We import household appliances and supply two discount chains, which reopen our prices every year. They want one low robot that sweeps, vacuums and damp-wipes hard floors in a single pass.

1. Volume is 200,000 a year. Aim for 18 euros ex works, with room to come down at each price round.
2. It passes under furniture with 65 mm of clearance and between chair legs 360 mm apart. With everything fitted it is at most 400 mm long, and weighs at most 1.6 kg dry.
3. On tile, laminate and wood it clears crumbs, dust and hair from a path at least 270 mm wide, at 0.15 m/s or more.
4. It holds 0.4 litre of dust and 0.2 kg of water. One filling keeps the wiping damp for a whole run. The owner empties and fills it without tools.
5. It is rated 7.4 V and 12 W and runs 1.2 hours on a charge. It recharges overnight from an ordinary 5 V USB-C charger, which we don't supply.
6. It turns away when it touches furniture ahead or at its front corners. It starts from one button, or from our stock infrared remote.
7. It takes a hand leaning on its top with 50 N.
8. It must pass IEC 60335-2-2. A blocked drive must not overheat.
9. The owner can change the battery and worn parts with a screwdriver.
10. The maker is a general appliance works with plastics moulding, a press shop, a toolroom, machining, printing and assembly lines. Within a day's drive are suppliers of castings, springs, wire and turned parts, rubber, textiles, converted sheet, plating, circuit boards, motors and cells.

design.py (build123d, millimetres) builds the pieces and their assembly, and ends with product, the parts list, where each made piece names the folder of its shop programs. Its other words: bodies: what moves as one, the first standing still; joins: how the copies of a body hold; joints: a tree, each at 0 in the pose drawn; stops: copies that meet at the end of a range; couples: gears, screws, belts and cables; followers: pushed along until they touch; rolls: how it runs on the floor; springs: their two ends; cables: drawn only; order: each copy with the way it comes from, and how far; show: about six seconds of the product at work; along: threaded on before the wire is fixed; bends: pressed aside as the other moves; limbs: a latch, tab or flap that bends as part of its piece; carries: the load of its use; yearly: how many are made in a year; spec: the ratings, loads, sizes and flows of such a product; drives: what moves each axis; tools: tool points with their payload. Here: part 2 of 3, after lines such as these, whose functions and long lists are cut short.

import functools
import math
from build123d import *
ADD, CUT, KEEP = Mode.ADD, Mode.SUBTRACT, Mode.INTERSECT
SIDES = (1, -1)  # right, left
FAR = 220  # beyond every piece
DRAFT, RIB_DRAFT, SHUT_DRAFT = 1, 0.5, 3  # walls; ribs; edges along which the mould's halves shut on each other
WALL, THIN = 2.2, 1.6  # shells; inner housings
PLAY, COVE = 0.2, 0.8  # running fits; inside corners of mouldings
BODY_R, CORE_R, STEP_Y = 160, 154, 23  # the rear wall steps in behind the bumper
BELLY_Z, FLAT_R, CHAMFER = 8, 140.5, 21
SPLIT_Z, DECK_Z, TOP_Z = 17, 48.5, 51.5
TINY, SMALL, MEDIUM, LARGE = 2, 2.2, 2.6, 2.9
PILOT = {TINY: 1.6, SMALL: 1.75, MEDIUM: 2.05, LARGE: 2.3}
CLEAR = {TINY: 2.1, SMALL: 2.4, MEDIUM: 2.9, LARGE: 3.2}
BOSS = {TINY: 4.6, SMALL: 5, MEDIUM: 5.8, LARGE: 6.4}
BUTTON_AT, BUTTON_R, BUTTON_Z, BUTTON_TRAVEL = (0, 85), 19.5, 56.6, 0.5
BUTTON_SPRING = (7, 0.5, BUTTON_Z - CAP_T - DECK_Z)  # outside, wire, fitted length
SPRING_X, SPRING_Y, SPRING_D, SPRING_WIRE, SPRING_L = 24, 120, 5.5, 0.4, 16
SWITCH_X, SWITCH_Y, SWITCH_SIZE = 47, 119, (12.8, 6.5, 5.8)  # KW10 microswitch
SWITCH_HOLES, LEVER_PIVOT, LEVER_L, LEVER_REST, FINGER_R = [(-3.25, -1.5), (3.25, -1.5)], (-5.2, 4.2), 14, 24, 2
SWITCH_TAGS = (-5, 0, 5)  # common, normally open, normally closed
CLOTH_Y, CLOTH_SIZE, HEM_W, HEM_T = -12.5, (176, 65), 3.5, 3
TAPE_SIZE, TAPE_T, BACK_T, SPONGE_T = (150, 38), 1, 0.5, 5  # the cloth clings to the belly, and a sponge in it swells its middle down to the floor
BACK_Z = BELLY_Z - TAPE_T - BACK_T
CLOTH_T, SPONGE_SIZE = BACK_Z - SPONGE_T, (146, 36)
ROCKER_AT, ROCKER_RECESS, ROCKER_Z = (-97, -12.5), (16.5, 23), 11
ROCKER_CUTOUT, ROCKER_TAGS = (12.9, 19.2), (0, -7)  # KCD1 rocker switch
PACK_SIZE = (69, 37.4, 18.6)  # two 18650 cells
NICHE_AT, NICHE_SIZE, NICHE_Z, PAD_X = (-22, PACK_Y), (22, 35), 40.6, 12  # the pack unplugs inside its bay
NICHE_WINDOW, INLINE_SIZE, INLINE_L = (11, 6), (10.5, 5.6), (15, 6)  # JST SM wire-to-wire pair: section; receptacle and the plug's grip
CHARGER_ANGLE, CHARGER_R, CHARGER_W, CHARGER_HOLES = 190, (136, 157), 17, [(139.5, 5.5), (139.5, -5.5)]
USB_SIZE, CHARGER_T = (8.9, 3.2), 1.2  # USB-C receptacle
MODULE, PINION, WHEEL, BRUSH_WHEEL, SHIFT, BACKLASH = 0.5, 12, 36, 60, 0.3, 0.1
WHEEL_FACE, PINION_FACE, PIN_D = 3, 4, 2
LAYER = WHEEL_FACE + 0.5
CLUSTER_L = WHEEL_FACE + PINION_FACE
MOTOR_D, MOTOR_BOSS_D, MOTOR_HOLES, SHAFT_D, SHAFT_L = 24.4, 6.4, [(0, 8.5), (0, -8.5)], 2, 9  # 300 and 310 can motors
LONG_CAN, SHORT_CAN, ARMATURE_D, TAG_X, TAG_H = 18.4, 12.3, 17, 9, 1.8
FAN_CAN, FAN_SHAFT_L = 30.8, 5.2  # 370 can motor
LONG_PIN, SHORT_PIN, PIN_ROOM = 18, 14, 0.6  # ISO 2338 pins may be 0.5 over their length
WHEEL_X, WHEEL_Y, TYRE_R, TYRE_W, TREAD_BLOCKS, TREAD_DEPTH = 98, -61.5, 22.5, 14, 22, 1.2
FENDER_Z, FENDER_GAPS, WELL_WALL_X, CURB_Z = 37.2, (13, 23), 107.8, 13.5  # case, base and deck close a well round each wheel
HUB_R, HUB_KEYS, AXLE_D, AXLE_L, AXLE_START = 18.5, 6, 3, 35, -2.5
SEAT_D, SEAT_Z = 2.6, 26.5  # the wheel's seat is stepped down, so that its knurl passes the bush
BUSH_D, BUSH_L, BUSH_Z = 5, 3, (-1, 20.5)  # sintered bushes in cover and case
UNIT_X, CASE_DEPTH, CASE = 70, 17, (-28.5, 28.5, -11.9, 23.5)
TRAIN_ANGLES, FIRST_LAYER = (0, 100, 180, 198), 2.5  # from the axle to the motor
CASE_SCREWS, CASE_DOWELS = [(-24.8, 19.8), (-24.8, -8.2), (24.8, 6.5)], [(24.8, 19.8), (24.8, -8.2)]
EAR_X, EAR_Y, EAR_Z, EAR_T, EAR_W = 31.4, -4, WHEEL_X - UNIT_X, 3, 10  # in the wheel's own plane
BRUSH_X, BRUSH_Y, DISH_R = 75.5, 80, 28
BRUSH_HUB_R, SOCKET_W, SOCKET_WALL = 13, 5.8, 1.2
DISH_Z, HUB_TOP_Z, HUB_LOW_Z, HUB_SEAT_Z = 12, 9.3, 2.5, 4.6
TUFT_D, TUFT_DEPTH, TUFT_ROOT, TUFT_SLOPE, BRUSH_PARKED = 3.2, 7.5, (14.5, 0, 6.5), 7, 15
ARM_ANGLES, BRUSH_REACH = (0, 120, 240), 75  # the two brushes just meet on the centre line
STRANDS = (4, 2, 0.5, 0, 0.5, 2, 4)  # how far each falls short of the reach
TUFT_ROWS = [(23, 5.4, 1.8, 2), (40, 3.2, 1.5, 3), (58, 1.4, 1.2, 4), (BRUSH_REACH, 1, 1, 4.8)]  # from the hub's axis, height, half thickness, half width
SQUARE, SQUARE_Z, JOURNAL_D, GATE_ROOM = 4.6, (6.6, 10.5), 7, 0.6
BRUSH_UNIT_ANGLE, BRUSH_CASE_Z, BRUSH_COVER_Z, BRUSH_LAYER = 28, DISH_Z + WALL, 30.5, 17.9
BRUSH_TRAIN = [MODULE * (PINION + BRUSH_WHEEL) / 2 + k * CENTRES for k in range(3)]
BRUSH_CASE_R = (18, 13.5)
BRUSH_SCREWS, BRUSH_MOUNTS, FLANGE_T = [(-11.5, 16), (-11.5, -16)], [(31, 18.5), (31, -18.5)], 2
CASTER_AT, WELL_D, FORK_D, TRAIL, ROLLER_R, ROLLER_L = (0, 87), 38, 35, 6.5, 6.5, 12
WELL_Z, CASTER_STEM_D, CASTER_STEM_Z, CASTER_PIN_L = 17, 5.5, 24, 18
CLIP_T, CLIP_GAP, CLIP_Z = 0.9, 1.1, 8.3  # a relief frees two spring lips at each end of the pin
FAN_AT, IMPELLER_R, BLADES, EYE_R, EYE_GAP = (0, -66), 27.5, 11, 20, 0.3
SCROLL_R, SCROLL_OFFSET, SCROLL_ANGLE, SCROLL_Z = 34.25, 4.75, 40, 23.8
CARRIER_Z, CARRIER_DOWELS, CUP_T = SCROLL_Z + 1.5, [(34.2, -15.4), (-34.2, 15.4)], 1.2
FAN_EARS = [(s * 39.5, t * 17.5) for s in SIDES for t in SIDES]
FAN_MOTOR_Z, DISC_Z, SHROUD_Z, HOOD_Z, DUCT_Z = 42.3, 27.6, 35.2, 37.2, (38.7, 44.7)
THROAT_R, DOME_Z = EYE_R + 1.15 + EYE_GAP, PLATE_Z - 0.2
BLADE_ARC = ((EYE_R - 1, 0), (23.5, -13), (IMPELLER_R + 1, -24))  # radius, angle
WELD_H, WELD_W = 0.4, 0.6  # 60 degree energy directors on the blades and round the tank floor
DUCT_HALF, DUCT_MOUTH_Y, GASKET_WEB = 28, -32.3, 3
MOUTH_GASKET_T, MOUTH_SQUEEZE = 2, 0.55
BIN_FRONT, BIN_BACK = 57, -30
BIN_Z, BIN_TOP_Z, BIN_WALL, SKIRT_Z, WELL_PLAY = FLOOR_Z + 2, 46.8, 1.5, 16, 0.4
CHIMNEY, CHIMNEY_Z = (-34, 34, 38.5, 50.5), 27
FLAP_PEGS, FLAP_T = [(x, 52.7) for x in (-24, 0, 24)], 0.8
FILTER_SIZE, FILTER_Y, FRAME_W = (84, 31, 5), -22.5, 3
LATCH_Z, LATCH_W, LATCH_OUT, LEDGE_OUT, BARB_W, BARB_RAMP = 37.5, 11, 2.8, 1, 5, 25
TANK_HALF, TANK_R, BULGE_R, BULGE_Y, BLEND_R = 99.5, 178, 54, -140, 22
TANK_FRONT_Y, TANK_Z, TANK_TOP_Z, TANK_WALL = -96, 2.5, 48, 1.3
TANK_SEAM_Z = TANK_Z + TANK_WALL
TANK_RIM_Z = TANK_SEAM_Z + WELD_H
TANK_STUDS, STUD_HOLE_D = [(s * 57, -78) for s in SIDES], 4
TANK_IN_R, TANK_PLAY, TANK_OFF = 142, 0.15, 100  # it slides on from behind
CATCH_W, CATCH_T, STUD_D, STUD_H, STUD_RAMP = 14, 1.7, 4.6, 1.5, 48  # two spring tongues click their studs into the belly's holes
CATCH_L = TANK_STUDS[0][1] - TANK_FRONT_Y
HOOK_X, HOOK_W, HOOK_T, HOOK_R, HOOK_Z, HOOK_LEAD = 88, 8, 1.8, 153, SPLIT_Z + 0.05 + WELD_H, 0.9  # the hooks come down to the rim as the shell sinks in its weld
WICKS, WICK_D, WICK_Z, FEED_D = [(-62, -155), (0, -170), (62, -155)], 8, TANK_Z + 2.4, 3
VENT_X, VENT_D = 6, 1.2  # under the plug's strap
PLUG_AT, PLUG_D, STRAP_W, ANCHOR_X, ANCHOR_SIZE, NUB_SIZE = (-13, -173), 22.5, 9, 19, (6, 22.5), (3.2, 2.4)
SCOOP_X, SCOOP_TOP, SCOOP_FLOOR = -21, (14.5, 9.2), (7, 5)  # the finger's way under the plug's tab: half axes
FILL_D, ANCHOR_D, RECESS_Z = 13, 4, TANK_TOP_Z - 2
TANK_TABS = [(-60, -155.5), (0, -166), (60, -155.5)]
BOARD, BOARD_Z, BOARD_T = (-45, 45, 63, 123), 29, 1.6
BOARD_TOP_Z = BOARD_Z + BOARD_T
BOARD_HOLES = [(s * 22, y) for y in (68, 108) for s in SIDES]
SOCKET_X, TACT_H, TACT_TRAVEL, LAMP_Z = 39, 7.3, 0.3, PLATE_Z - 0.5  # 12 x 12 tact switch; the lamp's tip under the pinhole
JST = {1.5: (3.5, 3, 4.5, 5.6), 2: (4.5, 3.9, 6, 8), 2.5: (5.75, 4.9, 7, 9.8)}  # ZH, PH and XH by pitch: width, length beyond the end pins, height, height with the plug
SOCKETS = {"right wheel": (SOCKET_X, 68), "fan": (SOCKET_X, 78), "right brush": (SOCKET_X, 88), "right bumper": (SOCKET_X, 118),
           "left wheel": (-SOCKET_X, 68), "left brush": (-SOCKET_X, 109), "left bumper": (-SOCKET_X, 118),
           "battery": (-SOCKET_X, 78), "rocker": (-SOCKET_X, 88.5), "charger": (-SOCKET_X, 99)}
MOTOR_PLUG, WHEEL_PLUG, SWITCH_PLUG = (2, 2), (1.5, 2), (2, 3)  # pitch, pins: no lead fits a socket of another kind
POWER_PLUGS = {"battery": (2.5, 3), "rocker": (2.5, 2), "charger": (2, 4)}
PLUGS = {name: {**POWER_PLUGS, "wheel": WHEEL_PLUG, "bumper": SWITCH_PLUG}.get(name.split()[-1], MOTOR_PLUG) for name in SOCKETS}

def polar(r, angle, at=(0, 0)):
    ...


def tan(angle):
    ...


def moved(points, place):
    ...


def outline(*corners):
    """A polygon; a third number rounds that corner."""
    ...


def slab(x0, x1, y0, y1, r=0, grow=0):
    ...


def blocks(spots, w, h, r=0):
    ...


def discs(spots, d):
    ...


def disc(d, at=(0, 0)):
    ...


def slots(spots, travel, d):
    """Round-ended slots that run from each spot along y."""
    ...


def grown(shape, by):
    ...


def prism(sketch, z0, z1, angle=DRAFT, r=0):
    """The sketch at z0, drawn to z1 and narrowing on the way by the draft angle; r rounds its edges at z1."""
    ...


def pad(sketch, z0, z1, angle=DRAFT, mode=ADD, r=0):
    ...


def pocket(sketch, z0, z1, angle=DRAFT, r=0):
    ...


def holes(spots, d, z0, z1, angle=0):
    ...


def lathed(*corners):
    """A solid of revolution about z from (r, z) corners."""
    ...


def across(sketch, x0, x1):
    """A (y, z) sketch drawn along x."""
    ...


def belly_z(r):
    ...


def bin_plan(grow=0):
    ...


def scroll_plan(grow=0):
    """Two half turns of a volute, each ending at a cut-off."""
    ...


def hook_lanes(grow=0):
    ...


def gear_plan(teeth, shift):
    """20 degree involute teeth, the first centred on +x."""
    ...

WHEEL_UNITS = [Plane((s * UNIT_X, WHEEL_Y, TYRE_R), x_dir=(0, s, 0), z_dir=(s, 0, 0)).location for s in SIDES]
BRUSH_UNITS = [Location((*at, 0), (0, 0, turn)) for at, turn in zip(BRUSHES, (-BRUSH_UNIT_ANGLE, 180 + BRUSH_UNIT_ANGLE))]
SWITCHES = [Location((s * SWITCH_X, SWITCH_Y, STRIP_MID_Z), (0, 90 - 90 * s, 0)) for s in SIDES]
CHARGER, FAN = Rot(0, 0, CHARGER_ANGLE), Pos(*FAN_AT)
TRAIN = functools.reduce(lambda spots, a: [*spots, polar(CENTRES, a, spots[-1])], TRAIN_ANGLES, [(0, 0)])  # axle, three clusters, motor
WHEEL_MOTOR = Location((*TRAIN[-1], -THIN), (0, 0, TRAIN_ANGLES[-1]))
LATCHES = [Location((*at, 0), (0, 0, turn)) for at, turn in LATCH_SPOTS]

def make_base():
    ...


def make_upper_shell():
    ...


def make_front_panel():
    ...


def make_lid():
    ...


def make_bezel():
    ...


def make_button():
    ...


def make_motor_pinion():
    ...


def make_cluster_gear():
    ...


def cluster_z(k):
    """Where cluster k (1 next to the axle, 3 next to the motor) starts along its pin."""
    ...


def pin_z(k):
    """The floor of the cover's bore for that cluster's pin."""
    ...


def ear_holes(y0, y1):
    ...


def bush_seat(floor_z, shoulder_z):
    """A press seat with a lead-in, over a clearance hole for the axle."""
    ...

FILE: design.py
def pin_bore(spots, floor_z, mouth_z):
    """Drafted bores that locate a gear's pin at their floor."""
    holes(spots, PIN_D + 0.02 + 2 * abs(mouth_z - floor_z) * tan(RIB_DRAFT), mouth_z, floor_z, RIB_DRAFT)


def make_gear_case():
    back, (over, under) = CASE_DEPTH + THIN, FENDER_GAPS
    posts = CASE_SCREWS + CASE_DOWELS
    with BuildPart() as case:
        pad(slab(*CASE, 3.6), 0, FENDER_Z)
        pocket(slab(*CASE, 3.6, -THIN) - blocks([(x + math.copysign(2, x), y) for x, y in posts], 9.2, 5.2, 2.5), 0, CASE_DEPTH, r=COVE)
        # The end walls run on as fenders before and behind the tyre, and carry the ears
        pocket(slab(*CASE, 3.6, -1.85) + slab(-over, over, 0, CASE[3] + 2) + slab(-under, under, CASE[2] - 2, 0), FENDER_Z, back, RIB_DRAFT, COVE)
        holes(posts, PILOT[SMALL], 0, 7, RIB_DRAFT)
        holes(posts, 2.6, back, 8.4, DRAFT)
        for k in (1, 2, 3):
            floor = pin_z(k) + LONG_PIN + PIN_ROOM
            pad(disc(4.6, TRAIN[k]), back, floor + 1.1, 0)
            pad(disc(4.6, TRAIN[k]), CASE_DEPTH, cluster_z(k) + CLUSTER_L + PLAY)
            pin_bore([TRAIN[k]], floor, cluster_z(k) + CLUSTER_L)
        pad(disc(BUSH_D + 3), back, BUSH_Z[1] + BUSH_L)
        add(bush_seat(CASE_DEPTH, BUSH_Z[1]), mode=CUT)
        ears = blocks([(s * (EAR_X - 0.4), EAR_Y + EAR_T / 2) for s in SIDES], 7.4, EAR_T + EAR_W * tan(RIB_DRAFT))
        pad(ears, EAR_Z - EAR_W / 2, EAR_Z + EAR_W / 2, RIB_DRAFT)
        add(ear_holes(EAR_Y - 1, EAR_Y + EAR_T + 1), mode=CUT)
    return case.part


def make_gear_cover():
    with BuildPart() as cover:
        pad(slab(*CASE, 3.6), 0, -THIN, 0)
        for k in (1, 2, 3):
            pad(disc(4.6, TRAIN[k]), 0, cluster_z(k) - PLAY)
            pin_bore([TRAIN[k]], pin_z(k), cluster_z(k))
        pad(disc(BUSH_D + 3), 0, BUSH_Z[0] + BUSH_L)
        pad(disc(6.2), -THIN, AXLE_START - 1.7, 0)
        add(bush_seat(AXLE_START - 0.5, BUSH_Z[0]), mode=CUT)
        pad(discs(CASE_DOWELS, PILOT[SMALL] - 0.1), 0, 2, 3)
        holes(CASE_SCREWS, CLEAR[SMALL], 0, -THIN)
        holes([TRAIN[-1]], MOTOR_BOSS_D + 0.1, 0, -THIN)
        holes(moved(MOTOR_HOLES, WHEEL_MOTOR), 2.2, 0, -THIN)
    return cover.part


def key_spots():
    return [polar(HUB_R, k * 360 / HUB_KEYS) for k in range(HUB_KEYS)]


def make_wheel_hub():
    half, pilot, bore = TYRE_W / 2, AXLE_D / 2 + 0.04, SEAT_D / 2 - 0.02
    bush_z, step_z, end_z = (UNIT_X + z - WHEEL_X for z in (BUSH_Z[1] + BUSH_L + 0.3, SEAT_Z + 0.2, AXLE_START + AXLE_L))
    with BuildPart() as hub:
        pad(disc(2 * HUB_R + 0.3), -half, half)
        pad(discs(key_spots(), 2), -half, half)
        pocket(disc(2 * HUB_R - 3.4) - disc(7.2), -half, half - 2.4, r=COVE)
        add(lathed((0, -half), (6, -half), (6, bush_z), (pilot + 0.4, bush_z), (pilot, bush_z + 0.6), (pilot - 0.02, step_z), (bore, step_z + 0.6), (bore, end_z), (0, end_z)), mode=CUT)
        pocket(disc(2 * HUB_R - 4), half, half - 0.6, 30)
    return hub.part


def make_tyre():
    step = 360 / TREAD_BLOCKS
    with BuildSketch() as row:
        Circle(TYRE_R)
        with PolarLocations(TYRE_R, TREAD_BLOCKS):
            Polygon((-TREAD_DEPTH, -0.9), (0.5, -1.3), (0.5, 1.3), (-TREAD_DEPTH, 0.9), align=None, mode=CUT)
    with BuildPart() as tyre:
        pad(row.sketch, 0, TYRE_W / 2, 1.5)
        pad(Rot(0, 0, step / 2) * row.sketch, 0, -TYRE_W / 2, 1.5)
        # The bore is 2 % under the hub's size; more stretch would lift the tank's cloth off the floor
        pocket(disc(2 * HUB_R - 0.4) + discs(key_spots(), 2), -TYRE_W / 2, TYRE_W / 2)
    return tyre.part


# ---------------------------------------------------------------- side brushes

def brush_case_plan(grow=0):
    (big, small), length = (r + grow for r in BRUSH_CASE_R), BRUSH_TRAIN[-1]
    touch = math.degrees(math.acos((big - small) / length))
    with BuildSketch() as plan:
        with BuildLine():
            rear = ThreePointArc(polar(big, touch), (-big, 0), polar(big, -touch))
            front = ThreePointArc(polar(small, -touch, (length, 0)), (length + small, 0), polar(small, touch, (length, 0)))
            Line(rear @ 1, front @ 0)
            Line(front @ 1, rear @ 0)
        make_face()
    return plan.sketch


def brush_flange_plan():
    return brush_case_plan(1.2) + discs(BRUSH_MOUNTS + BRUSH_SCREWS, 7.6)


def brush_cluster_z(k):
    """The top of cluster k (0 next to the brush), which hangs pinion down."""
    return BRUSH_LAYER - 0.5 + CLUSTER_L + k * LAYER


def brush_pin_z(k):
    """The floor of the case's bore for that cluster's pin."""
    return BRUSH_CASE_Z + 0.9 + k * 1.4


def make_brush_case():
    floor, pins = BRUSH_CASE_Z + THIN, [(x, 0) for x in BRUSH_TRAIN[:2]]
    with BuildPart() as case:
        pad(brush_case_plan(), BRUSH_COVER_Z, BRUSH_CASE_Z, r=THIN)
        pad(brush_flange_plan(), BRUSH_COVER_Z, BRUSH_COVER_Z - FLANGE_T, 0)
        pad(discs(BRUSH_SCREWS, BOSS[SMALL]), BRUSH_COVER_Z - FLANGE_T, BRUSH_COVER_Z - 7.5)
        pocket(brush_case_plan(-THIN), BRUSH_COVER_Z, floor, r=COVE)
        for k, pin in enumerate(pins):
            pad(disc(4.6, pin), floor, brush_cluster_z(k) - CLUSTER_L - PLAY, RIB_DRAFT)
            holes([pin], PIN_D + 0.04, BRUSH_COVER_Z, brush_pin_z(k))
        pad(disc(JOURNAL_D + 3.2), floor, BRUSH_LAYER - PLAY, 0)
        holes([(0, 0)], JOURNAL_D + 0.25, BRUSH_LAYER, BRUSH_CASE_Z, RIB_DRAFT)
        holes(BRUSH_SCREWS, PILOT[SMALL], BRUSH_COVER_Z, BRUSH_COVER_Z - 6.3, RIB_DRAFT)
        holes(BRUSH_MOUNTS, CLEAR[MEDIUM], BRUSH_COVER_Z, BRUSH_COVER_Z - FLANGE_T)
    return case.part


def make_brush_cover():
    top, pins, motor = BRUSH_COVER_Z + THIN, [(x, 0) for x in BRUSH_TRAIN[:2]], Pos(BRUSH_TRAIN[-1], 0)
    with BuildPart() as cover:
        pad(brush_flange_plan(), BRUSH_COVER_Z, top, 0)
        pad(brush_case_plan(-THIN - 0.1) - brush_case_plan(-THIN - 1.2), BRUSH_COVER_Z, BRUSH_COVER_Z - 1.2, 5)
        for k, pin in enumerate(pins):
            pad(disc(4.6, pin), BRUSH_COVER_Z, brush_cluster_z(k) + PLAY, RIB_DRAFT)
            holes([pin], PIN_D + 0.04, BRUSH_LAYER, brush_pin_z(k) + SHORT_PIN + PIN_ROOM)
        pad(disc(JOURNAL_D + 2.4) - disc(JOURNAL_D - 0.8), BRUSH_COVER_Z, BRUSH_COVER_Z - 3)
        holes(BRUSH_SCREWS, CLEAR[SMALL], BRUSH_COVER_Z, top)
        holes(BRUSH_MOUNTS, CLEAR[MEDIUM], BRUSH_COVER_Z, top)
        holes(moved([(0, 0)], motor), MOTOR_BOSS_D + 0.1, BRUSH_COVER_Z, top)
        holes(moved(MOTOR_HOLES, motor), 2.2, BRUSH_COVER_Z, top)
    return cover.part


def make_brush_gear():
    top, face = BRUSH_COVER_Z - PLAY, BRUSH_LAYER + WHEEL_FACE
    with BuildPart() as gear:
        pad(gear_plan(BRUSH_WHEEL, -SHIFT), BRUSH_LAYER, face, 0)
        pocket(disc(25) - disc(JOURNAL_D + 1), face, face - 1.2, 5)
        pad(disc(JOURNAL_D), BRUSH_LAYER, SQUARE_Z[1], RIB_DRAFT)
        pad(disc(JOURNAL_D - 0.9), face, top, RIB_DRAFT)
        pad(blocks([(0, 0)], SQUARE, SQUARE, 0.5), SQUARE_Z[1], SQUARE_Z[0], RIB_DRAFT)
        holes([(0, 0)], 3.4, top, SQUARE_Z[1] + 2, RIB_DRAFT)
        holes([(0, 0)], PILOT[SMALL], SQUARE_Z[0], SQUARE_Z[1] + 3, RIB_DRAFT)
    return gear.part


TUFT_PLACES = [Rot(0, 0, a) * Pos(*TUFT_ROOT) * Rot(0, 90 + TUFT_SLOPE, 0) for a in ARM_ANGLES]


def tuft_socket():
    """An arm of the hub. Its underside follows the tuft, and its end is square to it."""
    with BuildPart() as socket:
        pad(slab(BRUSH_HUB_R - 1.5, DISH_R, -SOCKET_W / 2, SOCKET_W / 2), HUB_TOP_Z, 0)
        add(TUFT_PLACES[0] * prism(slab(-10, TUFT_D / 2 + SOCKET_WALL, -10, 10), -10, TUFT_DEPTH, 0), mode=KEEP)
    return socket.part


def make_brush_hub(drilled=True):
    r, floor = BRUSH_HUB_R, SQUARE_Z[0] - GATE_ROOM
    with BuildPart() as hub:
        add(lathed((0, HUB_SEAT_Z), (4, HUB_SEAT_Z), (6, HUB_LOW_Z, 0.8), (r - 0.2, HUB_LOW_Z, 3.5), (r, HUB_TOP_Z), (r - 1.6, HUB_TOP_Z), (r - 1.8, HUB_LOW_Z + 1.7, 2),
                   (6.8, HUB_LOW_Z + 1.7), (4.8, floor + 0.2), (4.6, SQUARE_Z[1]), (0, SQUARE_Z[1])))
        add([Rot(0, 0, angle) * tuft_socket() for angle in ARM_ANGLES])
        pocket(blocks([(0, 0)], SQUARE + 0.15, SQUARE + 0.15, 0.4), SQUARE_Z[1], SQUARE_Z[0], RIB_DRAFT)
        # The square stands on its corners; a cross between them clears its gate
        pocket(blocks([(0, 0)], SQUARE, 1.8) + blocks([(0, 0)], 1.8, SQUARE), SQUARE_Z[0], floor, 0)
        holes([(0, 0)], CLEAR[SMALL], HUB_LOW_Z, SQUARE_Z[1])
        if drilled:
            add([place * prism(disc(TUFT_D), 0, TUFT_DEPTH + 1, 0) for place in TUFT_PLACES], mode=CUT)
    return hub.part


def make_tuft():
    rows = [(TUFT_PLACES[0].inverse() * Pos(r, 0, z)).position for r, z, *_ in TUFT_ROWS]
    start, end = rows[0].Z + 6, rows[-1].Z
    with BuildPart() as tuft:
        for centre, (_, _, *half_axes) in zip(rows, TUFT_ROWS):
            with BuildSketch(Plane(centre, x_dir=(1, 0, 0), z_dir=(0, 0, 1))):
                Ellipse(*half_axes)
        loft()
        pad(disc(TUFT_D + 0.1), 0, rows[0].Z + 1, 0)
        near, far = ([(2 * k / len(STRANDS) - 1) * row[3] for k in range(len(STRANDS) + 1)] for row in (TUFT_ROWS[0], TUFT_ROWS[-1]))
        for a, b in zip(near[1:-1], far[1:-1]):
            add(across(outline((a - 0.04, start), (a + 0.04, start), (b + 0.2, end + 1), (b - 0.2, end + 1)), -6, 4), mode=CUT)
        for left, right, short in zip([2 * far[0], *far[1:-1]], [*far[1:-1], 2 * far[-1]], STRANDS):
            add(across(outline(*[(y * (1 - 0.012 * back), end - back) for y, back in ((left, -1), (left, short + 0.1), (right, short + 0.1), (right, -1))]), -6, 4), mode=CUT)
    return tuft.part


def make_felt_washer():
    with BuildPart() as washer:
        pad(disc(JOURNAL_D + 7) - disc(JOURNAL_D - 0.5), 0, 1.5, 0)
    return washer.part


# ---------------------------------------------------------------- caster

def clip_relief():
    """The gap round the lips that keep the roller's pin."""
    clips = (CASTER_PIN_L + PIN_ROOM + 0.1 - 2 * CLIP_GAP, PIN_D + 2 * CLIP_T)
    return blocks([(0, -TRAIL)], *[v + 2 * CLIP_GAP for v in clips], 0.8) - blocks([(0, -TRAIL)], *clips)

def make_caster_fork():
    waist, top, nose = BELLY_Z + 1, WELL_Z - 2, 3.8
    roof = 2 * ROLLER_R + 0.6
    bay = blocks([(0, -TRAIL)], ROLLER_L + 1.2, 2 * ROLLER_R + 1.4, 3.5)
    keyhole = disc(PIN_D + 0.05, (-TRAIL, ROLLER_R)) + outline((-TRAIL - 0.8, ROLLER_R), (-TRAIL - 0.8, ROLLER_R - 1), (-TRAIL - 1.6, 3), (-TRAIL + 1.6, 3), (-TRAIL + 0.8, ROLLER_R - 1), (-TRAIL + 0.8, ROLLER_R))
    with BuildPart() as hollow:
        with BuildSketch(Plane.XY.offset(waist + 1.4)):
            Circle(FORK_D / 2 - 1.7)
        with BuildSketch(Plane.XY.offset(nose + 2)):
            with Locations((0, 1 - TRAIL)):
                Ellipse(11, 8.5)
        loft()
        pad(disc(FORK_D - 3.4), waist + 1.4, top, -DRAFT)
        pocket(slab(-ROLLER_L / 2 - 2.1, ROLLER_L / 2 + 2.1, -FORK_D, 2.2) + disc(9), nose, top)
        pocket(slab(-FORK_D, FORK_D, -FORK_D, 4.2 - TRAIL), nose, waist + 0.6)
    with BuildPart() as fork:
        with BuildSketch(Plane.XY.offset(waist)):
            Circle(FORK_D / 2)
        with BuildSketch(Plane.XY.offset(nose)):
            with Locations((0, -TRAIL)):
                Ellipse(11.5, 9.2)
        loft()
        pad(disc(FORK_D), waist, top)
        add(hollow.part, mode=CUT)
        pad(disc(8.6), top, WELL_Z - 0.05, 0)
        pad(disc(CASTER_STEM_D + 0.1), top, CASTER_STEM_Z, RIB_DRAFT)
        holes([(0, 0)], PILOT[MEDIUM], CASTER_STEM_Z, top, RIB_DRAFT)
        pocket(bay, nose, roof)
        pocket(clip_relief(), nose, CLIP_Z, RIB_DRAFT, 0.3)
        add(across(keyhole, -(CASTER_PIN_L + PIN_ROOM) / 2, (CASTER_PIN_L + PIN_ROOM) / 2), mode=CUT)
    return fork.part


def make_caster_roller():
    half, bore = ROLLER_L / 2, PIN_D / 2 + 0.08
    with BuildPart() as roller:
        with BuildSketch(Plane.XZ):
            with BuildLine():
                crown = ThreePointArc((4.9, -half), (ROLLER_R, 0), (4.9, half))
                Polyline(crown @ 1, (2.3, half), (2.2, half + 0.3), (bore, half + 0.3), (bore, -half - 0.3), (2.2, -half - 0.3), (2.3, -half), crown @ 0)
            make_face()
        revolve(axis=Axis.Z)
        for s in SIDES:
            pocket(disc(7.8) - disc(4.6), s * half, s * 1.5)
    return roller.part


# ---------------------------------------------------------------- fan

def fan_ears_plan():
    return discs(FAN_EARS, 6.6) + blocks([(0.9 * x, 0.9 * y) for x, y in FAN_EARS], 9, 5)


def motor_cup():
    """The room that the fan's motor takes in its carrier."""
    r = MOTOR_D / 2 + 0.1
    return lathed((0, SCROLL_Z), (r + 0.7, SCROLL_Z), (r + 0.2, SCROLL_Z + 0.5), (r, FAN_MOTOR_Z), (0, FAN_MOTOR_Z))


def cup_windows():
    """They bare the can to the air that whirls in the impeller's bell."""
    return prism(blocks([(s * (MOTOR_D / 2 + 2.1), 0) for s in SIDES], 10, 15), FAN_MOTOR_Z + CUP_T, CARRIER_Z, SHUT_DRAFT)


def make_fan_carrier():
    """It lies between scroll and cover, under their screws, so that motor and impeller go in and come out as one."""
    r, top = MOTOR_D / 2 + 0.1, FAN_MOTOR_Z + CUP_T
    spokes = blocks([(0, s * 13) for s in SIDES], 2 * FAR, 4)
    with BuildPart() as carrier:
        pad(scroll_plan(THIN) + fan_ears_plan() - (scroll_plan() - disc(2 * IMPELLER_R - 1) - spokes), SCROLL_Z, CARRIER_Z, 0)
        add(lathed((0, SCROLL_Z), (r + CUP_T + 0.25, SCROLL_Z), (r + CUP_T + 0.05, top, 1.2), (0, top)))
        add([motor_cup(), cup_windows()], mode=CUT)
        holes([(0, 0)], MOTOR_BOSS_D + 0.1, FAN_MOTOR_Z, top)
        holes(MOTOR_HOLES, 2.2, FAN_MOTOR_Z, top)
        holes(FAN_EARS, CLEAR[MEDIUM], SCROLL_Z, CARRIER_Z)
        pad(discs(CARRIER_DOWELS, 2), CARRIER_Z, CARRIER_Z + 1.8, 3)
    return carrier.part


def blade_plan(width, inset):
    with BuildSketch() as blade:
        with BuildLine():
            ThreePointArc(*[polar(*p) for p in BLADE_ARC])
        trace(line_width=width)
        Circle(IMPELLER_R - inset, mode=KEEP)
    return blade.sketch


def make_impeller():
    """A flat anvil presses it on until its hub is flush with the shaft's end; a pin backs the shaft through the motor's tail."""
    deck, bell, bell_r, bore = DISC_Z + 1.3, FAN_MOTOR_Z + 3.6, MOTOR_D / 2 + 2.2, SHAFT_D / 2 - 0.02
    hub_low, hub_top = FAN_MOTOR_Z + 1.7, FAN_MOTOR_Z + FAN_SHAFT_L
    with BuildPart() as blade:
        pad(blade_plan(1.3, 0.1), deck, SHROUD_Z + WELD_H + 1)
        # Its inner tip locates the shroud, and an energy director runs along its top
        pocket(disc(2 * IMPELLER_R + 2) - disc(2 * EYE_R - 0.1), SHROUD_Z, SHROUD_Z + 2, 0)
        pad(blade_plan(WELD_W, 0.5) - disc(2 * EYE_R + 0.6), SHROUD_Z, SHROUD_Z + WELD_H, 30)
    with BuildPart() as impeller:
        add(lathed((bell_r + 0.2, DISC_Z), (IMPELLER_R, DISC_Z), (IMPELLER_R, deck), (bell_r + 1.4, deck, 1), (bell_r + 1.2, bell + 1.2, 2.7), (3.4, bell + 1.2), (3, hub_top),
                   (bore, hub_top), (bore, hub_low + 0.3), (bore + 0.3, hub_low), (2.6, hub_low), (2.7, bell), (bell_r, bell, 1.5)))
        with PolarLocations(0, BLADES):
            add(blade.part)
    return impeller.part


def make_impeller_shroud():
    neck_r, neck_h = THROAT_R - EYE_GAP, DUCT_Z[0] - SHROUD_Z
    with BuildPart() as shroud:
        add(lathed((EYE_R, 0), (IMPELLER_R, 0), (IMPELLER_R, 1.2), (neck_r + 0.03, 1.2, 0.5), (neck_r - 0.03, neck_h), (EYE_R - 0.04, neck_h)))
    return shroud.part


def duct_plan(grow=0):
    mouth, half, back = DUCT_MOUTH_Y - FAN_AT[1], DUCT_HALF + grow, THROAT_R + 3 + grow
    return outline((half, mouth), (-half, mouth), (-back, -grow, 1 + grow), (back, -grow, 1 + grow))


def duct_room():
    mouth, (low, high) = DUCT_MOUTH_Y - FAN_AT[1], DUCT_Z
    with BuildPart() as room:
        add(across(outline((mouth, low), (mouth, high), (-1, high - 0.35), (-1, low + 0.35)), -FAR, FAR))
        pad(duct_plan(), low - 1, high + 1, 0, KEEP)
        fillet([edge for edge in room.edges().filter_by(Axis.Z, reverse=True) if edge.center().Y < mouth - 1], COVE)
    return room.part


def throat():
    """The room over the impeller's eye. The shroud's neck seals in its mouth."""
    return prism(disc(2 * THROAT_R), HOOD_Z, DOME_Z - CUP_T, RIB_DRAFT, COVE)


def make_fan_cover():
    mouth, half = DUCT_MOUTH_Y - FAN_AT[1], DUCT_HALF + GASKET_WEB
    with BuildPart() as volute:
        pad(scroll_plan(), CARRIER_Z, HOOD_Z)
        fillet(volute.edges().group_by(Axis.Z)[-1].sort_by(SortBy.LENGTH)[-2:], COVE)
    with BuildPart() as cover:
        pad(scroll_plan(THIN) + slab(-half, half, 12, mouth), CARRIER_Z, DUCT_Z[0])
        front = mouth - (DUCT_Z[0] - CARRIER_Z) * tan(DRAFT)
        pad(duct_plan(THIN) & slab(-FAR, FAR, -FAR, front), DUCT_Z[0], DUCT_Z[1] + 1.5)
        pad(disc(2 * (THROAT_R + THIN)), DUCT_Z[0], DOME_Z, r=THIN)
        pad(slab(-half + 0.4, half - 0.4, mouth - 2, front), DUCT_Z[0], DUCT_Z[1] + GASKET_WEB)
        pad(fan_ears_plan(), CARRIER_Z, CARRIER_Z + 2, 0)
        add(volute.part, mode=CUT)
        corners = slab(-half + THIN, half - THIN, 12, mouth - THIN) - scroll_plan(THIN) - slab(-16.5, 10, 0, FAR)
        pocket(corners, CARRIER_Z, HOOD_Z)
        add([duct_room(), throat()], mode=CUT)
        holes(FAN_EARS, CLEAR[MEDIUM], CARRIER_Z, CARRIER_Z + 2)
        holes(CARRIER_DOWELS, 2.08, CARRIER_Z, CARRIER_Z + 2)
    return cover.part


def make_duct_gasket():
    """Drawn at its free thickness: fan cover and bin squeeze it by a third."""
    window = blocks([(0, 0)], 2 * DUCT_HALF, DUCT_Z[1] - DUCT_Z[0], 0.5)
    with BuildPart() as gasket:
        pad(grown(window, GASKET_WEB) - window, 0, 4, 0)
    return gasket.part


def make_mouth_gasket():
    """Soft open-cell foam, 3 kPa at a quarter's squeeze: it pushes back with 1 N, about the bin's own weight."""
    with BuildPart() as gasket:
        pad(slab(*CHIMNEY, 2, 2) - slab(*CHIMNEY, 2), 0, MOUTH_GASKET_T, 0)
    return gasket.part


# ---------------------------------------------------------------- dust bin

def bin_window(y0, y1):
    low, high = DUCT_Z
    return Plane.XZ.offset(-y0) * prism(slab(-DUCT_HALF, DUCT_HALF, low, high, 1), 0, y0 - y1, 0)


def make_bin():
    floor, half = BIN_Z + BIN_WALL, FILTER_SIZE[0] / 2 + 0.1
    y0, y1 = FILTER_Y - 0.1, FILTER_Y + FILTER_SIZE[2] + 0.1
    guide = slab(half - 2.5, half + 1.7, y0 - 1.7, y1 + 1.7) + slab(half, half + 1.7, BIN_BACK + 1, y0) - slab(0, half, y0, y1)
    with BuildPart() as dust_bin:
        pad(bin_plan(), BIN_TOP_Z, BIN_Z, r=BIN_WALL + COVE)
        pocket(bin_plan(-BIN_WALL), BIN_TOP_Z, floor, r=COVE)
        pad(slab(*CHIMNEY, 2, BIN_WALL), floor, CHIMNEY_Z)
        pad(blocks([(x, y + 0.9) for x, y in FLAP_PEGS], 2.4, 5), floor, CHIMNEY_Z, RIB_DRAFT)
        pad(discs(FLAP_PEGS, 2), CHIMNEY_Z, CHIMNEY_Z + 3, 0)
        pocket(slab(*CHIMNEY, 2), BIN_Z, CHIMNEY_Z + 1)
        pad(guide, floor, BIN_TOP_Z, RIB_DRAFT)
        pad(mirror(guide, Plane.YZ, mode=Mode.PRIVATE), floor, BIN_TOP_Z, RIB_DRAFT)
        ledge = slab(-1, LEDGE_OUT + (BIN_TOP_Z - LATCH_Z) * tan(RIB_DRAFT), -BARB_W / 2 - 0.5, BARB_W / 2 + 0.5)
        add([place * prism(ledge, BIN_TOP_Z, LATCH_Z, RIB_DRAFT) for place in LATCHES])
        # Two wedges in front keep the outlet pressed on its gasket
        wedge = outline((BIN_FRONT - 1, BIN_TOP_Z), (BIN_FRONT + 0.2, BIN_TOP_Z), (BIN_FRONT + 0.1, BIN_TOP_Z - 6), (BIN_FRONT - 1, BIN_TOP_Z - 24))
        add([across(wedge, s * 14, s * 16) for s in SIDES])
        add(bin_window(BIN_BACK + 3, BIN_BACK - 1), mode=CUT)
    return dust_bin.part


def latch_window(low_z, grow=0):
    """The opening over a latch's barb, which keeps it free of undercuts."""
    top, half = BIN_TOP_Z + BIN_WALL, BARB_W / 2 + 0.7
    return prism(slab(-0.4, 4, -half, half, grow=grow), top, low_z, SHUT_DRAFT) & prism(slab(-2, 1.75, -LATCH_W, LATCH_W, grow=grow), top, low_z, RIB_DRAFT)


def latch_barb():
    """It reaches 0.7 under the ledge; its steep ramp holds against the filter's seal, and lets go when the cover is peeled off."""
    side = outline((2, LATCH_Z + (2 - LEDGE_OUT) * tan(BARB_RAMP)), (LEDGE_OUT - 0.7, LATCH_Z - 0.7 * tan(BARB_RAMP)), (LEDGE_OUT - 0.7, LATCH_Z - 1.1), (1.6, LATCH_Z - 3), (2, LATCH_Z - 3))
    with BuildPart() as barb:
        extrude(Plane.XZ * side, BARB_W / 2, both=True)
    return barb.part


def make_bin_cover():
    top, grips = BIN_TOP_Z + BIN_WALL, [(-19, 10), (19, 10)]
    with BuildPart() as lip:
        pad(bin_plan(-BIN_WALL - 0.15), BIN_TOP_Z, BIN_TOP_Z - 2.4)
        chamfer(lip.edges().group_by(Axis.Z)[0], 0.8)
        pocket(bin_plan(-BIN_WALL - 1.5) + blocks([(0, BIN_BACK)], FILTER_SIZE[0] + 4.6, 10), BIN_TOP_Z - 2.4, BIN_TOP_Z)
    with BuildPart() as cover:
        pad(bin_plan(), BIN_TOP_Z, top, 0)
        add(lip.part)
        for place in LATCHES:
            pad(place * slab(-1, LATCH_OUT, -LATCH_W / 2, LATCH_W / 2), BIN_TOP_Z, top, 0)
            pad(place * slab(1.5, LATCH_OUT, -LATCH_W / 2, LATCH_W / 2), BIN_TOP_Z, LATCH_Z - 3, RIB_DRAFT)
            add(place * latch_window(LATCH_Z), mode=CUT)
            add(place * latch_barb())
        pad(blocks(grips, 22 + 2 * BIN_WALL, 28 + 2 * BIN_WALL, 8), BIN_TOP_Z, top - 9, 3, r=BIN_WALL + COVE)
        pocket(blocks(grips, 22, 28, 6.5), top, top - 9 + BIN_WALL, 3, COVE)
    return cover.part


def make_flap():
    x0, x1, y0, y1 = CHIMNEY
    with BuildPart() as flap:
        pad(slab(x0 - 2, x1 + 2, y0 - 2, y1 + 4.4, 2), 0, FLAP_T, 0)
        pad(slab(x0, x1, y1 + 0.5, y1 + 4.4, 1), FLAP_T, 2, 0)
        holes(FLAP_PEGS, 1.8, 0, 2)
    return flap.part


def make_filter_frame():
    w, h, t = FILTER_SIZE
    with BuildPart() as frame:
        pad(blocks([(0, 0)], w, h, 1), 0, t)
        pocket(blocks([(0, 0)], w - 2 * FRAME_W + 2, h - 2 * FRAME_W + 2), t, 1)
        pocket(blocks([(k * (w - 5) / 3, 0) for k in (-1, 0, 1)], (w - 5) / 3 - 2, h - 2 * FRAME_W - 1, 1), 0, 1, 0)
    return frame.part


def make_filter_seal():
    """The mouth gasket's soft foam: it pushes on the cover with 1 N."""
    with BuildPart() as seal:
        pad(blocks([(0, 0)], FILTER_SIZE[0], 3), 0, 3, 0)
    return seal.part


def make_filter():
    w, h, t = (FILTER_SIZE[0] - 2 * FRAME_W + 1.8, FILTER_SIZE[1] - 2 * FRAME_W + 1.8, FILTER_SIZE[2] - 1.2)
    pleats, paper = 40, 0.5
    ridge = [(k * w / pleats - w / 2, (t - paper) * (k % 2)) for k in range(pleats + 1)]
    with BuildPart() as element:
        extrude(Plane.XZ * outline(*ridge, *[(x, z + paper) for x, z in reversed(ridge)]), h / 2, both=True)
    return element.part


# ---------------------------------------------------------------- water tank and cloths

def tank_plan(grow=0):
    """An arc round the body with a bulge in its middle; two spring tongues in front carry the studs."""
    r, half, front, (stud_x, stud_y) = TANK_R + grow, TANK_HALF + grow, TANK_FRONT_Y + grow, TANK_STUDS[0]
    reach, blend = TANK_R + BLEND_R, BULGE_R + BLEND_R
    y = (reach ** 2 - blend ** 2 + BULGE_Y ** 2) / (2 * BULGE_Y)
    centre, bulge = Vector(math.sqrt(reach ** 2 - y ** 2), y), Vector(0, BULGE_Y)
    on_arc, on_bulge = centre.normalized() * r, bulge + (centre - bulge).normalized() * (BULGE_R + grow)
    corner, lobe = (half, -math.sqrt(r ** 2 - half ** 2)), CATCH_W / 2 + grow
    with BuildSketch() as plan:
        with BuildLine():
            FilletPolyline((0, front), (stud_x - lobe, front), (stud_x - lobe, stud_y + lobe), (stud_x + lobe, stud_y + lobe), (stud_x + lobe, front), (half, front), corner, radius=4)
            RadiusArc(corner, on_arc, r)
            RadiusArc(on_arc, on_bulge, grow - BLEND_R)
            RadiusArc(on_bulge, (0, BULGE_Y - BULGE_R - grow), BULGE_R + grow)
            mirror(about=Plane.YZ)
        make_face()
    return plan.sketch


def water_plan(grow=0):
    return tank_plan(grow) - disc(2 * (TANK_IN_R - grow))


def body_envelope(gap):
    """The robot's rear, which the tank lies against."""
    r, bend, low = BODY_R + TANK_PLAY + gap, FLAT_R + TANK_PLAY + gap / 5, 0.4 + gap
    return lathed((0, BELLY_Z - low), (bend, BELLY_Z - low), (r, belly_z(FLAT_R + r - bend) - low, 0.6 + gap), (r + 0.7, TANK_TOP_Z + 5), (0, TANK_TOP_Z + 5))


def plug_recess(grow=0):
    x, y = PLUG_AT
    return (disc(PLUG_D + 4 + 2 * grow, PLUG_AT) + slab(x, ANCHOR_X, y - 7.5, y + 7.5, 0, grow)
            + blocks([(ANCHOR_X, y + 1)], ANCHOR_SIZE[0] + 5 + 2 * grow, ANCHOR_SIZE[1] + 4 + 2 * grow, 3 + grow))


def finger_scoop(wall=0):
    with BuildPart() as scoop:
        for z, half_axes in ((TANK_TOP_Z, SCOOP_TOP), (RECESS_Z, SCOOP_FLOOR)):
            with BuildSketch(Plane((SCOOP_X, PLUG_AT[1], z - wall))):
                Ellipse(*[v + wall / 4 for v in half_axes])
        loft()
    return scoop.part


def make_tank():
    """Air enters by a vent under the plug's strap. The three wicks meter the water, about 2.5 ml a minute, which lasts one run."""
    anchor, tabs = (ANCHOR_X, PLUG_AT[1]), [(x, y + 8) for x, y in TANK_TABS]
    with BuildPart() as room:
        pad(water_plan(-TANK_WALL), TANK_RIM_Z, TANK_TOP_Z - TANK_WALL, RIB_DRAFT)
        add(body_envelope(TANK_WALL), mode=CUT)
        fillet(room.edges().group_by(Axis.Z)[-1] + room.edges().sort_by_distance((0, -TANK_IN_R, BELLY_Z))[:1], 0.5)
        add(finger_scoop(TANK_WALL), mode=CUT)
        pocket(plug_recess(TANK_WALL), TANK_TOP_Z, RECESS_Z - TANK_WALL)
        pocket(disc(FILL_D + 3.6, PLUG_AT) + disc(ANCHOR_D + 3, anchor), RECESS_Z, RECESS_Z - 6.6)
        pad(disc(FILL_D - 0.4, PLUG_AT), RECESS_Z - 7, RECESS_Z - 2, 0)
    with BuildPart() as tank:
        pad(water_plan(), TANK_RIM_Z, TANK_TOP_Z, RIB_DRAFT)
        add(body_envelope(0), mode=CUT)
        add([room.part, finger_scoop()], mode=CUT)
        pad(blocks(tabs, 6, 16, 1.5) - disc(2 * BODY_R + 4) + blocks([(0, BULGE_Y - BULGE_R + 2)], 1.2, 2), TANK_TOP_Z, TANK_TOP_Z + 0.5, 0)
        pocket(plug_recess(), TANK_TOP_Z + 1, RECESS_Z)
        # Four studs keep the bar of the plug's strap from turning
        pad(discs([(ANCHOR_X + s * (NUB_SIZE[0] / 2 + 1.2), PLUG_AT[1] + t * (ANCHOR_SIZE[1] / 2 - 1.1)) for s in SIDES for t in SIDES], 2), RECESS_Z, TANK_TOP_Z, 3)
        holes([PLUG_AT], FILL_D, RECESS_Z, RECESS_Z - 7, DRAFT)
        holes([anchor], ANCHOR_D, RECESS_Z, RECESS_Z - 5.3, DRAFT)
        holes([(VENT_X, PLUG_AT[1])], VENT_D, RECESS_Z, RECESS_Z - 2)
        # Two hooks slide into the rear wall and lie on the base's rim. They are ahead of the tank's weight, which thus presses the studs home
        top, root = HOOK_Z + HOOK_T, BODY_R + 0.8
        hook = lathed((HOOK_R, HOOK_Z + HOOK_LEAD), (HOOK_R + 2.5, HOOK_Z), (root, HOOK_Z), (root, top), (HOOK_R + 1, top), (HOOK_R, top - 0.4))
        add(hook & prism(hook_lanes(), HOOK_Z - 1, top + 1, 0))
    return tank.part


def make_tank_floor():
    """Each spring tongue bends 1.5 under 8 N, a strain of 1.2 %; the tank goes on with 13 N and comes off with 35 N."""
    stop, r = BELLY_Z - 0.1, STUD_D / 2
    stud = lathed((0, TANK_SEAM_Z), (r + 0.1, TANK_SEAM_Z), (r, BELLY_Z), (r - STUD_H / tan(STUD_RAMP), BELLY_Z + STUD_H, 0.6), (0, BELLY_Z + STUD_H))
    with BuildPart() as floor:
        pad(tank_plan(), TANK_Z, TANK_SEAM_Z, 0)
        pad(tank_plan() & blocks(TANK_STUDS, CATCH_W, 2 * CATCH_L + 12), TANK_SEAM_Z, TANK_Z + CATCH_T, 0)
        # A lip locates the shell, whose rim stands on the energy director
        pad(water_plan(-TANK_WALL - 0.15) - water_plan(-TANK_WALL - 1.25), TANK_SEAM_Z, TANK_RIM_Z + 0.8, 0)
        pad(water_plan((WELD_W - TANK_WALL) / 2) - water_plan(-(WELD_W + TANK_WALL) / 2), TANK_SEAM_Z, TANK_RIM_Z, 30)
        # Ribs bear on the belly
        ribs = slots([(s * x, TANK_FRONT_Y - 2) for x in (19, TANK_STUDS[0][0], 75) for s in SIDES], -60, 1.1)
        pad(ribs & disc(2 * FLAT_R), TANK_SEAM_Z, stop, RIB_DRAFT)
        add([Pos(*spot) * stud for spot in TANK_STUDS])
        holes(TANK_STUDS, 2, TANK_Z, BELLY_Z - 0.2, DRAFT)
        pad(discs(WICKS, WICK_D + 2.6), TANK_SEAM_Z, WICK_Z + 1.2, 3)
        holes(WICKS, WICK_D - 0.5, TANK_Z, WICK_Z)
        holes(WICKS, FEED_D, TANK_Z, WICK_Z + 2)
    return floor.part


def make_fill_plug():
    anchor, head = (ANCHOR_X - PLUG_AT[0], 0), 2.6
    with BuildSketch() as heart:
        with Locations((-1.6, 3.3), (-1.6, -3.3)):
            Circle(4.2)
        Polygon((0.9, -6.7), (8.4, 0), (0.9, 6.7), (-2, 0), align=None)
    with BuildPart() as plug:
        add(lathed((0, 0), (PLUG_D / 2, 0), (PLUG_D / 2, head, 1), (0, head)))
        pad(disc(8, (-PLUG_D / 2 + 1.5, 0)) + slab(0, anchor[0], -STRAP_W / 2, STRAP_W / 2), 0, 1.4, 0)
        pad(blocks([anchor], ANCHOR_SIZE[0], ANCHOR_SIZE[1] - 2 * NUB_SIZE[1], 1) + blocks([anchor], NUB_SIZE[0], ANCHOR_SIZE[1], 1.5), 0, 2.2, 0)
        pad(heart.sketch, head, head + 0.5, 0)
        pad(disc(FILL_D + 0.5), 0, -5, 3)
        holes([(0, 0)], FILL_D - 4, -5, 0, 3)
        pad(disc(ANCHOR_D + 0.4, anchor), 0, -5, 3)
        # A groove across the strap's underside leads air to the tank's vent
        pocket(blocks([(VENT_X - PLUG_AT[0], 0)], 2.4, STRAP_W + 2), 0, 0.5, 0)
    return plug.part


def make_wick():
    with BuildPart() as wick:
        pad(disc(WICK_D), 0, 3, 0)
    return wick.part


def make_tank_cloth():
    with BuildPart() as cloth:
        pad(tank_plan(-1) & slab(-FAR, FAR, -FAR, TANK_FRONT_Y - 3), 0, TANK_Z - 0.5, 0)
    return cloth.part


def make_tank_tape():
    with BuildPart() as tape:
        pad((tank_plan(-2) & slab(-FAR, FAR, -FAR, TANK_FRONT_Y - 4)) - discs(WICKS, WICK_D + 2), 0, 0.5, 0)
    return tape.part


def cloth_plan():
    return blocks([(0, 0)], *[v - 2 * HEM_W for v in CLOTH_SIZE], 1)


def cushion(skin=0):
    """The shape that the sponge gives the cloth's inner face; with skin, its outer face."""
    with BuildPart() as swell:
        with BuildSketch(Plane.XY.offset(BACK_Z - skin)):
            RectangleRounded(*[v - 2 * HEM_W - 2 + skin / 2 for v in CLOTH_SIZE], 8)
        with BuildSketch(Plane.XY.offset(CLOTH_T - skin)):
            RectangleRounded(*[v + 2 + skin / 2 for v in SPONGE_SIZE], 4)
        loft()
        fillet(swell.edges().group_by(Axis.Z)[0], 3)
    return swell.part


def make_cloth():
    with BuildPart() as cloth:
        pad(cloth_plan(), BACK_Z - CLOTH_T, BACK_Z, 0)
        add(cushion(CLOTH_T))
        add(cushion(), mode=CUT)
    return cloth.part


def make_cloth_sponge():
    with BuildPart() as sponge:
        pad(blocks([(0, 0)], *SPONGE_SIZE, 3), 0, SPONGE_T, 0)
    return sponge.part


def make_cloth_back():
    with BuildPart() as back:
        pad(cloth_plan(), 0, BACK_T, 0)
    return back.part


def make_hem():
    with BuildPart() as hem:
        pad(blocks([(0, 0)], *CLOTH_SIZE, 2.5), 0, HEM_T, 0)
        fillet(hem.edges().group_by(Axis.Z)[0] + hem.edges().group_by(Axis.Z)[-1], 1.1)
        pocket(cloth_plan(), 0, HEM_T, 0)
    return hem.part


def make_cloth_tape():
    with BuildPart() as tape:
        pad(blocks([(0, 0)], *TAPE_SIZE, 2), 0, TAPE_T, 0)
    return tape.part


# ---------------------------------------------------------------- electrics and bought parts

def make_main_board():
    with BuildPart() as board:
        pad(slab(*BOARD, 3), 0, BOARD_T, 0)
        holes(BOARD_HOLES, 3, 0, BOARD_T)
    return board.part


def make_battery_pad():
    with BuildPart() as foam:
        pad(blocks([(0, 0)], 40, 30, 2), 0, 3, 0)
    return foam.part


def make_battery():
    length, width, height = PACK_SIZE
    with BuildPart() as pack:
        add(across(blocks([(0, height / 2)], width, height, height / 2 - 0.1), -length / 2, length / 2))
    return pack.part


def make_motor(length, side_tags=False):
    with BuildPart() as can:
        add(lathed((0, -length - 0.8), (3, -length - 0.8), (3, -length), (MOTOR_D / 2, -length, 0.4), (MOTOR_D / 2, 0, 0.8), (MOTOR_BOSS_D / 2, 0), (MOTOR_BOSS_D / 2, 1.4), (0, 1.4)))
        if side_tags:
            pad(blocks([(MOTOR_D / 2 + 0.5, y) for y in SIDES], 3, 0.4), 0.5 - length, 0.5 + TAG_H - length, 0)
        else:
            pad(blocks([(TAG_X, 1), (TAG_X, -1)], 2, 0.4), -length, -length - TAG_H, 0)
        holes([(0, 0)], SHAFT_D + 0.06, 2, -length)
        holes([(0, 0)], SHAFT_D - 0.4, -length, -length - 1)
        holes([(0, 0)], ARMATURE_D + 0.6, -4.2, 1.8 - length)
        holes(MOTOR_HOLES, 2, 0, -3.5)
    return can.part


def make_rotor(length, out=SHAFT_L):
    with BuildPart() as shaft:
        add(lathed((0, 0.05 - length), (SHAFT_D / 2, 0.05 - length), (SHAFT_D / 2, out - 0.3), (SHAFT_D / 2 - 0.3, out), (0, out)))
        pad(disc(ARMATURE_D), -4.4, 2 - length, 0)
    return shaft.part


def make_bump_switch():
    w, d, h = SWITCH_SIZE
    with BuildPart() as switch:
        pad(blocks([(0, 0)], w, d, 0.4), -h / 2, h / 2, 0)
        pad(blocks([(x, -d / 2 - 1.5) for x in SWITCH_TAGS], 0.5, 3.4), -0.5, 0.5, 0)
        for s in SIDES:
            pad(blocks([(LEVER_PIVOT[0], LEVER_PIVOT[1] - 0.3)], 2.2, 2.6), s * 1.9, s * h / 2, 0)
        holes([LEVER_PIVOT], 1.06, -h / 2 + 0.3, h / 2 - 0.3)
        holes(SWITCH_HOLES, CLEAR[TINY], -h / 2, h / 2)
    return switch.part


def make_bump_lever():
    with BuildPart() as lever:
        pad(slab(0, LEVER_L, -0.15, 0.15), -1.8, 1.8, 0)
        pad(disc(1), -2.5, 2.5, 0)
    return lever.part


def make_rocker_switch():
    with BuildPart() as switch:
        pad(blocks([(0, 0)], 15, 21, 1), 0, -2, 0)
        pad(blocks([(0, 0)], 12.7, 19), 0, 11, 0)
        add([across(outline((s * 9.4, THIN), (s * 10.1, THIN), (s * 9.4, 7)), -3, 3) for s in SIDES])
        pad(blocks([(0, y) for y in ROCKER_TAGS], 4.8, 0.8), 11, 17, 0)
        pocket(blocks([(0, 0)], 10.6, 17), -2, 5, 0)
        add(across(disc(2.1), -5.9, 5.9), mode=CUT)
    return switch.part


def make_rocker():
    with BuildPart() as rocker:
        with BuildSketch() as side:
            Polygon((-7.6, 2), (-7.6, -4), (7.6, -4), (7.6, 2), align=None)
            with Locations((0, -32.8)):
                Circle(30, mode=CUT)
        add(across(side.sketch, -5.1, 5.1))
        add(across(disc(2), -5.8, 5.8))
    return rocker.part


def make_charger():
    (r0, r1), (w, h) = CHARGER_R, USB_SIZE
    with BuildPart() as charger:
        pad(slab(r0, r1, -CHARGER_W / 2, CHARGER_W / 2, 1), 0, CHARGER_T, 0)
        holes(CHARGER_HOLES, CLEAR[SMALL], 0, CHARGER_T)
        pad(blocks([(r0 + 11, 3.5)], 6, 6, 1), CHARGER_T, CHARGER_T + 3, 0)
        pad(blocks([(r0 + 11, -3.5)], 4, 4), CHARGER_T, CHARGER_T + 1, 0)
        add(across(blocks([(0, CHARGER_T + h / 2)], w, h, 1.3), BODY_R - 7.6, BODY_R - 0.3))
        add(across(blocks([(0, CHARGER_T + h / 2)], w - 0.6, h - 0.6, 1.1) - blocks([(0, CHARGER_T + h / 2)], 6.6, 0.7), BODY_R - 6.5, BODY_R), mode=CUT)
    return charger.part


def make_socket(pitch, pins):
    width, ends, height, _ = JST[pitch]
    length = ends + (pins - 1) * pitch
    with BuildPart() as socket:
        pad(blocks([(0, 0)], width, length), 0, height, 0)
        pocket(blocks([(0, 0)], width - 1, length - 1), height, 1.5, 0)
        pocket(blocks([(width / 2 - 0.25, 0)], 1, 1.6), height, 2.5, 0)
    return socket.part


def make_plug(pitch, pins):
    width, ends, height, mated = JST[pitch]
    length = ends + (pins - 1) * pitch
    with BuildPart() as plug:
        pad(blocks([(0, 0)], width - 0.98, length - 0.98), 1.5, height, 0)
        pad(blocks([(width / 2 - 0.35, 0)], 0.6, 1.4), 3, height, 0)
        pad(blocks([(0, 0)], width, length - 0.1), height, mated, 0)
    return plug.part


def make_pack_socket():
    with BuildPart() as socket:
        pad(blocks([(0, 0)], *INLINE_SIZE, 0.4), 0, INLINE_L[0], 0)
        pocket(blocks([(0, 0)], *[v - 1.6 for v in INLINE_SIZE]), 0, 7, 0)
    return socket.part


def make_pack_plug():
    with BuildPart() as plug:
        pad(blocks([(0, 0)], *[v - 1.58 for v in INLINE_SIZE]), 0, 7, 0)
        pad(blocks([(0, 0)], *[v - 0.4 for v in INLINE_SIZE], 0.4), 0, -INLINE_L[1], 0)
    return plug.part


def make_lamp():
    tip = LAMP_Z - BOARD_TOP_Z
    with BuildPart() as lamp:
        add(lathed((0, 0), (2, 0), (2, tip - 4.4), (1.5, tip - 4.4), (1.5, tip, 1.4), (0, tip)))
    return lamp.part


def make_tact_switch():
    with BuildPart() as switch:
        pad(blocks([(0, 0)], 12, 12, 0.5), 0, 3.6, 0)
        holes([(0, 0)], 6.9, 3.6, 1.5)
    return switch.part


def make_tact_plunger():
    with BuildPart() as plunger:
        pad(disc(6.8), 1.5 + TACT_TRAVEL, TACT_H, 0)
    return plunger.part


def make_coil(outer, wire, length):
    with BuildPart() as coil:
        pad(disc(outer) - disc(outer - 2 * wire), 0, length, 0)
    return coil.part


def make_bumper_spring():
    return make_coil(SPRING_D, SPRING_WIRE, SPRING_L)


def make_button_spring():
    return make_coil(*BUTTON_SPRING)


def make_screw(d, length, tapping=True):
    head_r, head_h = (0.95 * d, 0.83 * d) if tapping else (d, 0.8 * d)
    tip_r, tip_l = (0.1 * d, 0.8 * d) if tapping else (0.38 * d, 0.12 * d)
    with BuildPart() as screw:
        add(lathed((0, -length), (tip_r, -length), (d / 2, tip_l - length), (d / 2, 0), (head_r, 0), (head_r, head_h, 0.5 * head_h), (0, head_h)))
        pocket(blocks([(0, 0)], d, 0.25 * d) + blocks([(0, 0)], 0.25 * d, d), head_h, 0.4 * head_h, 0)
    return screw.part


def make_round(d, length):
    """A dowel pin or a disc magnet."""
    with BuildPart() as part:
        Cylinder(d / 2, length, align=(Align.CENTER, Align.CENTER, Align.MIN))
        chamfer(part.edges().filter_by(GeomType.CIRCLE), 0.2)
    return part.part


def make_bush():
    with BuildPart() as bush:
        add(make_round(BUSH_D, BUSH_L))
        holes([(0, 0)], AXLE_D + 0.05, 0, BUSH_L)
    return bush.part


def make_washer():
    with BuildPart() as washer:
        pad(disc(7) - disc(3.2), 0, 0.5, 0)
    return washer.part


# ---------------------------------------------------------------- assembly

def meshed(teeth, mates, angles, first=0):
    """How far each gear of a train stands turned, from the output on, so that its teeth lie in its neighbour's gaps."""
    turns = [first]
    for wheel, toward in zip(teeth, angles):
        turns.append(toward + 180 + 180 / mates - (turns[-1] - toward) * wheel / mates)
    return turns


def at(spots, z, *turn):
    return [Location((x, y, z), turn or (0, 0, 0)) for x, y in spots]


def within(units, places):
    return [unit * place for unit in units for place in places]


FLIP = (180, 0, 0)
WHEEL_TURNS = meshed([WHEEL] * 4, PINION, TRAIN_ANGLES)

BRUSH_TURNS = [meshed([BRUSH_WHEEL, WHEEL, WHEEL], PINION, (0, 0, 0), s * BRUSH_PARKED) for s in SIDES]
BRUSH_MOTOR = Location((BRUSH_TRAIN[-1], 0, BRUSH_COVER_Z + THIN), (0, 180, 0))
WHEEL_MOTORS, BRUSH_MOTORS, FAN_MOTOR = within(WHEEL_UNITS, [WHEEL_MOTOR]), within(BRUSH_UNITS, [BRUSH_MOTOR]), FAN * Pos(0, 0, FAN_MOTOR_Z)
WHEEL_CLUSTERS = within(WHEEL_UNITS, [Location((*TRAIN[k], cluster_z(k)), (0, 0, WHEEL_TURNS[k])) for k in (1, 2, 3)])
BRUSH_CLUSTERS = [unit * Location((BRUSH_TRAIN[k], 0, brush_cluster_z(k)), (0, 0, turns[k + 1])) * Rot(*FLIP) for unit, turns in zip(BRUSH_UNITS, BRUSH_TURNS) for k in (0, 1)]
PINIONS = (within(WHEEL_UNITS, [Location((*TRAIN[-1], FIRST_LAYER - 0.5), (0, 0, WHEEL_TURNS[-1]))])
           + [unit * Location((BRUSH_TRAIN[-1], 0, brush_cluster_z(1) + 0.5), (0, 0, turns[-1])) * Rot(*FLIP) for unit, turns in zip(BRUSH_UNITS, BRUSH_TURNS)])
WHEELS = within(WHEEL_UNITS, [Pos(0, 0, WHEEL_X - UNIT_X)])
BRUSH_HUBS = [unit * Rot(0, 0, turns[0]) for unit, turns in zip(BRUSH_UNITS, BRUSH_TURNS)]
LEVERS = within(SWITCHES, [Location((*LEVER_PIVOT, 0), (0, 0, LEVER_REST))])
CASTER = Pos(*CASTER_AT)
ROLLER = CASTER * Location((0, -TRAIL, ROLLER_R), (0, 90, 0))
ROCKER, ROCKER_TILT = Pos(*ROCKER_AT, ROCKER_Z), 12
FILTER = Location((0, FILTER_Y, BIN_Z + BIN_WALL + FILTER_SIZE[1] / 2), (-90, 0, 0))
SOCKET_PLACES, WHEEL_SOCKETS, SWITCH_SOCKETS = (
    at([spot for name, spot in SOCKETS.items() if PLUGS[name] == kind], BOARD_TOP_Z) for kind in (MOTOR_PLUG, WHEEL_PLUG, SWITCH_PLUG))
BATTERY_SOCKET, ROCKER_SOCKET, CHARGER_SOCKET = at([SOCKETS[name] for name in POWER_PLUGS], BOARD_TOP_Z)
INLINE = Location((NICHE_AT[0], NICHE_AT[1] - 5, NICHE_Z - INLINE_SIZE[1] / 2), (-90, 0, 0))

if __name__ == "__main__":
    cluster, pinion, short_screw = make_cluster_gear(), make_motor_pinion(), make_screw(SMALL, 6.5)
    medium_screw, long_screw, washer = make_screw(MEDIUM, 8), make_screw(MEDIUM, 10), make_washer()
    body_screw, motor_screw = make_screw(LARGE, 9.5), make_screw(2, 4, tapping=False)
    copies = lambda places, piece: [place * piece for place in places]
    assembly = Compound(children=[
        Location() * make_base(),  # Base-1
        Location() * make_upper_shell(),  # Upper shell-1
        Location() * make_front_panel(),  # Front panel-1
        Location() * make_lid(),  # Lid-1
        Location((*BUTTON_AT, 0)) * make_bezel(),  # Bezel-1
        Location((*BUTTON_AT, 0)) * make_button(),  # Button-1
        Location((*BUTTON_AT, DECK_Z)) * make_button_spring(),  # Button spring-1
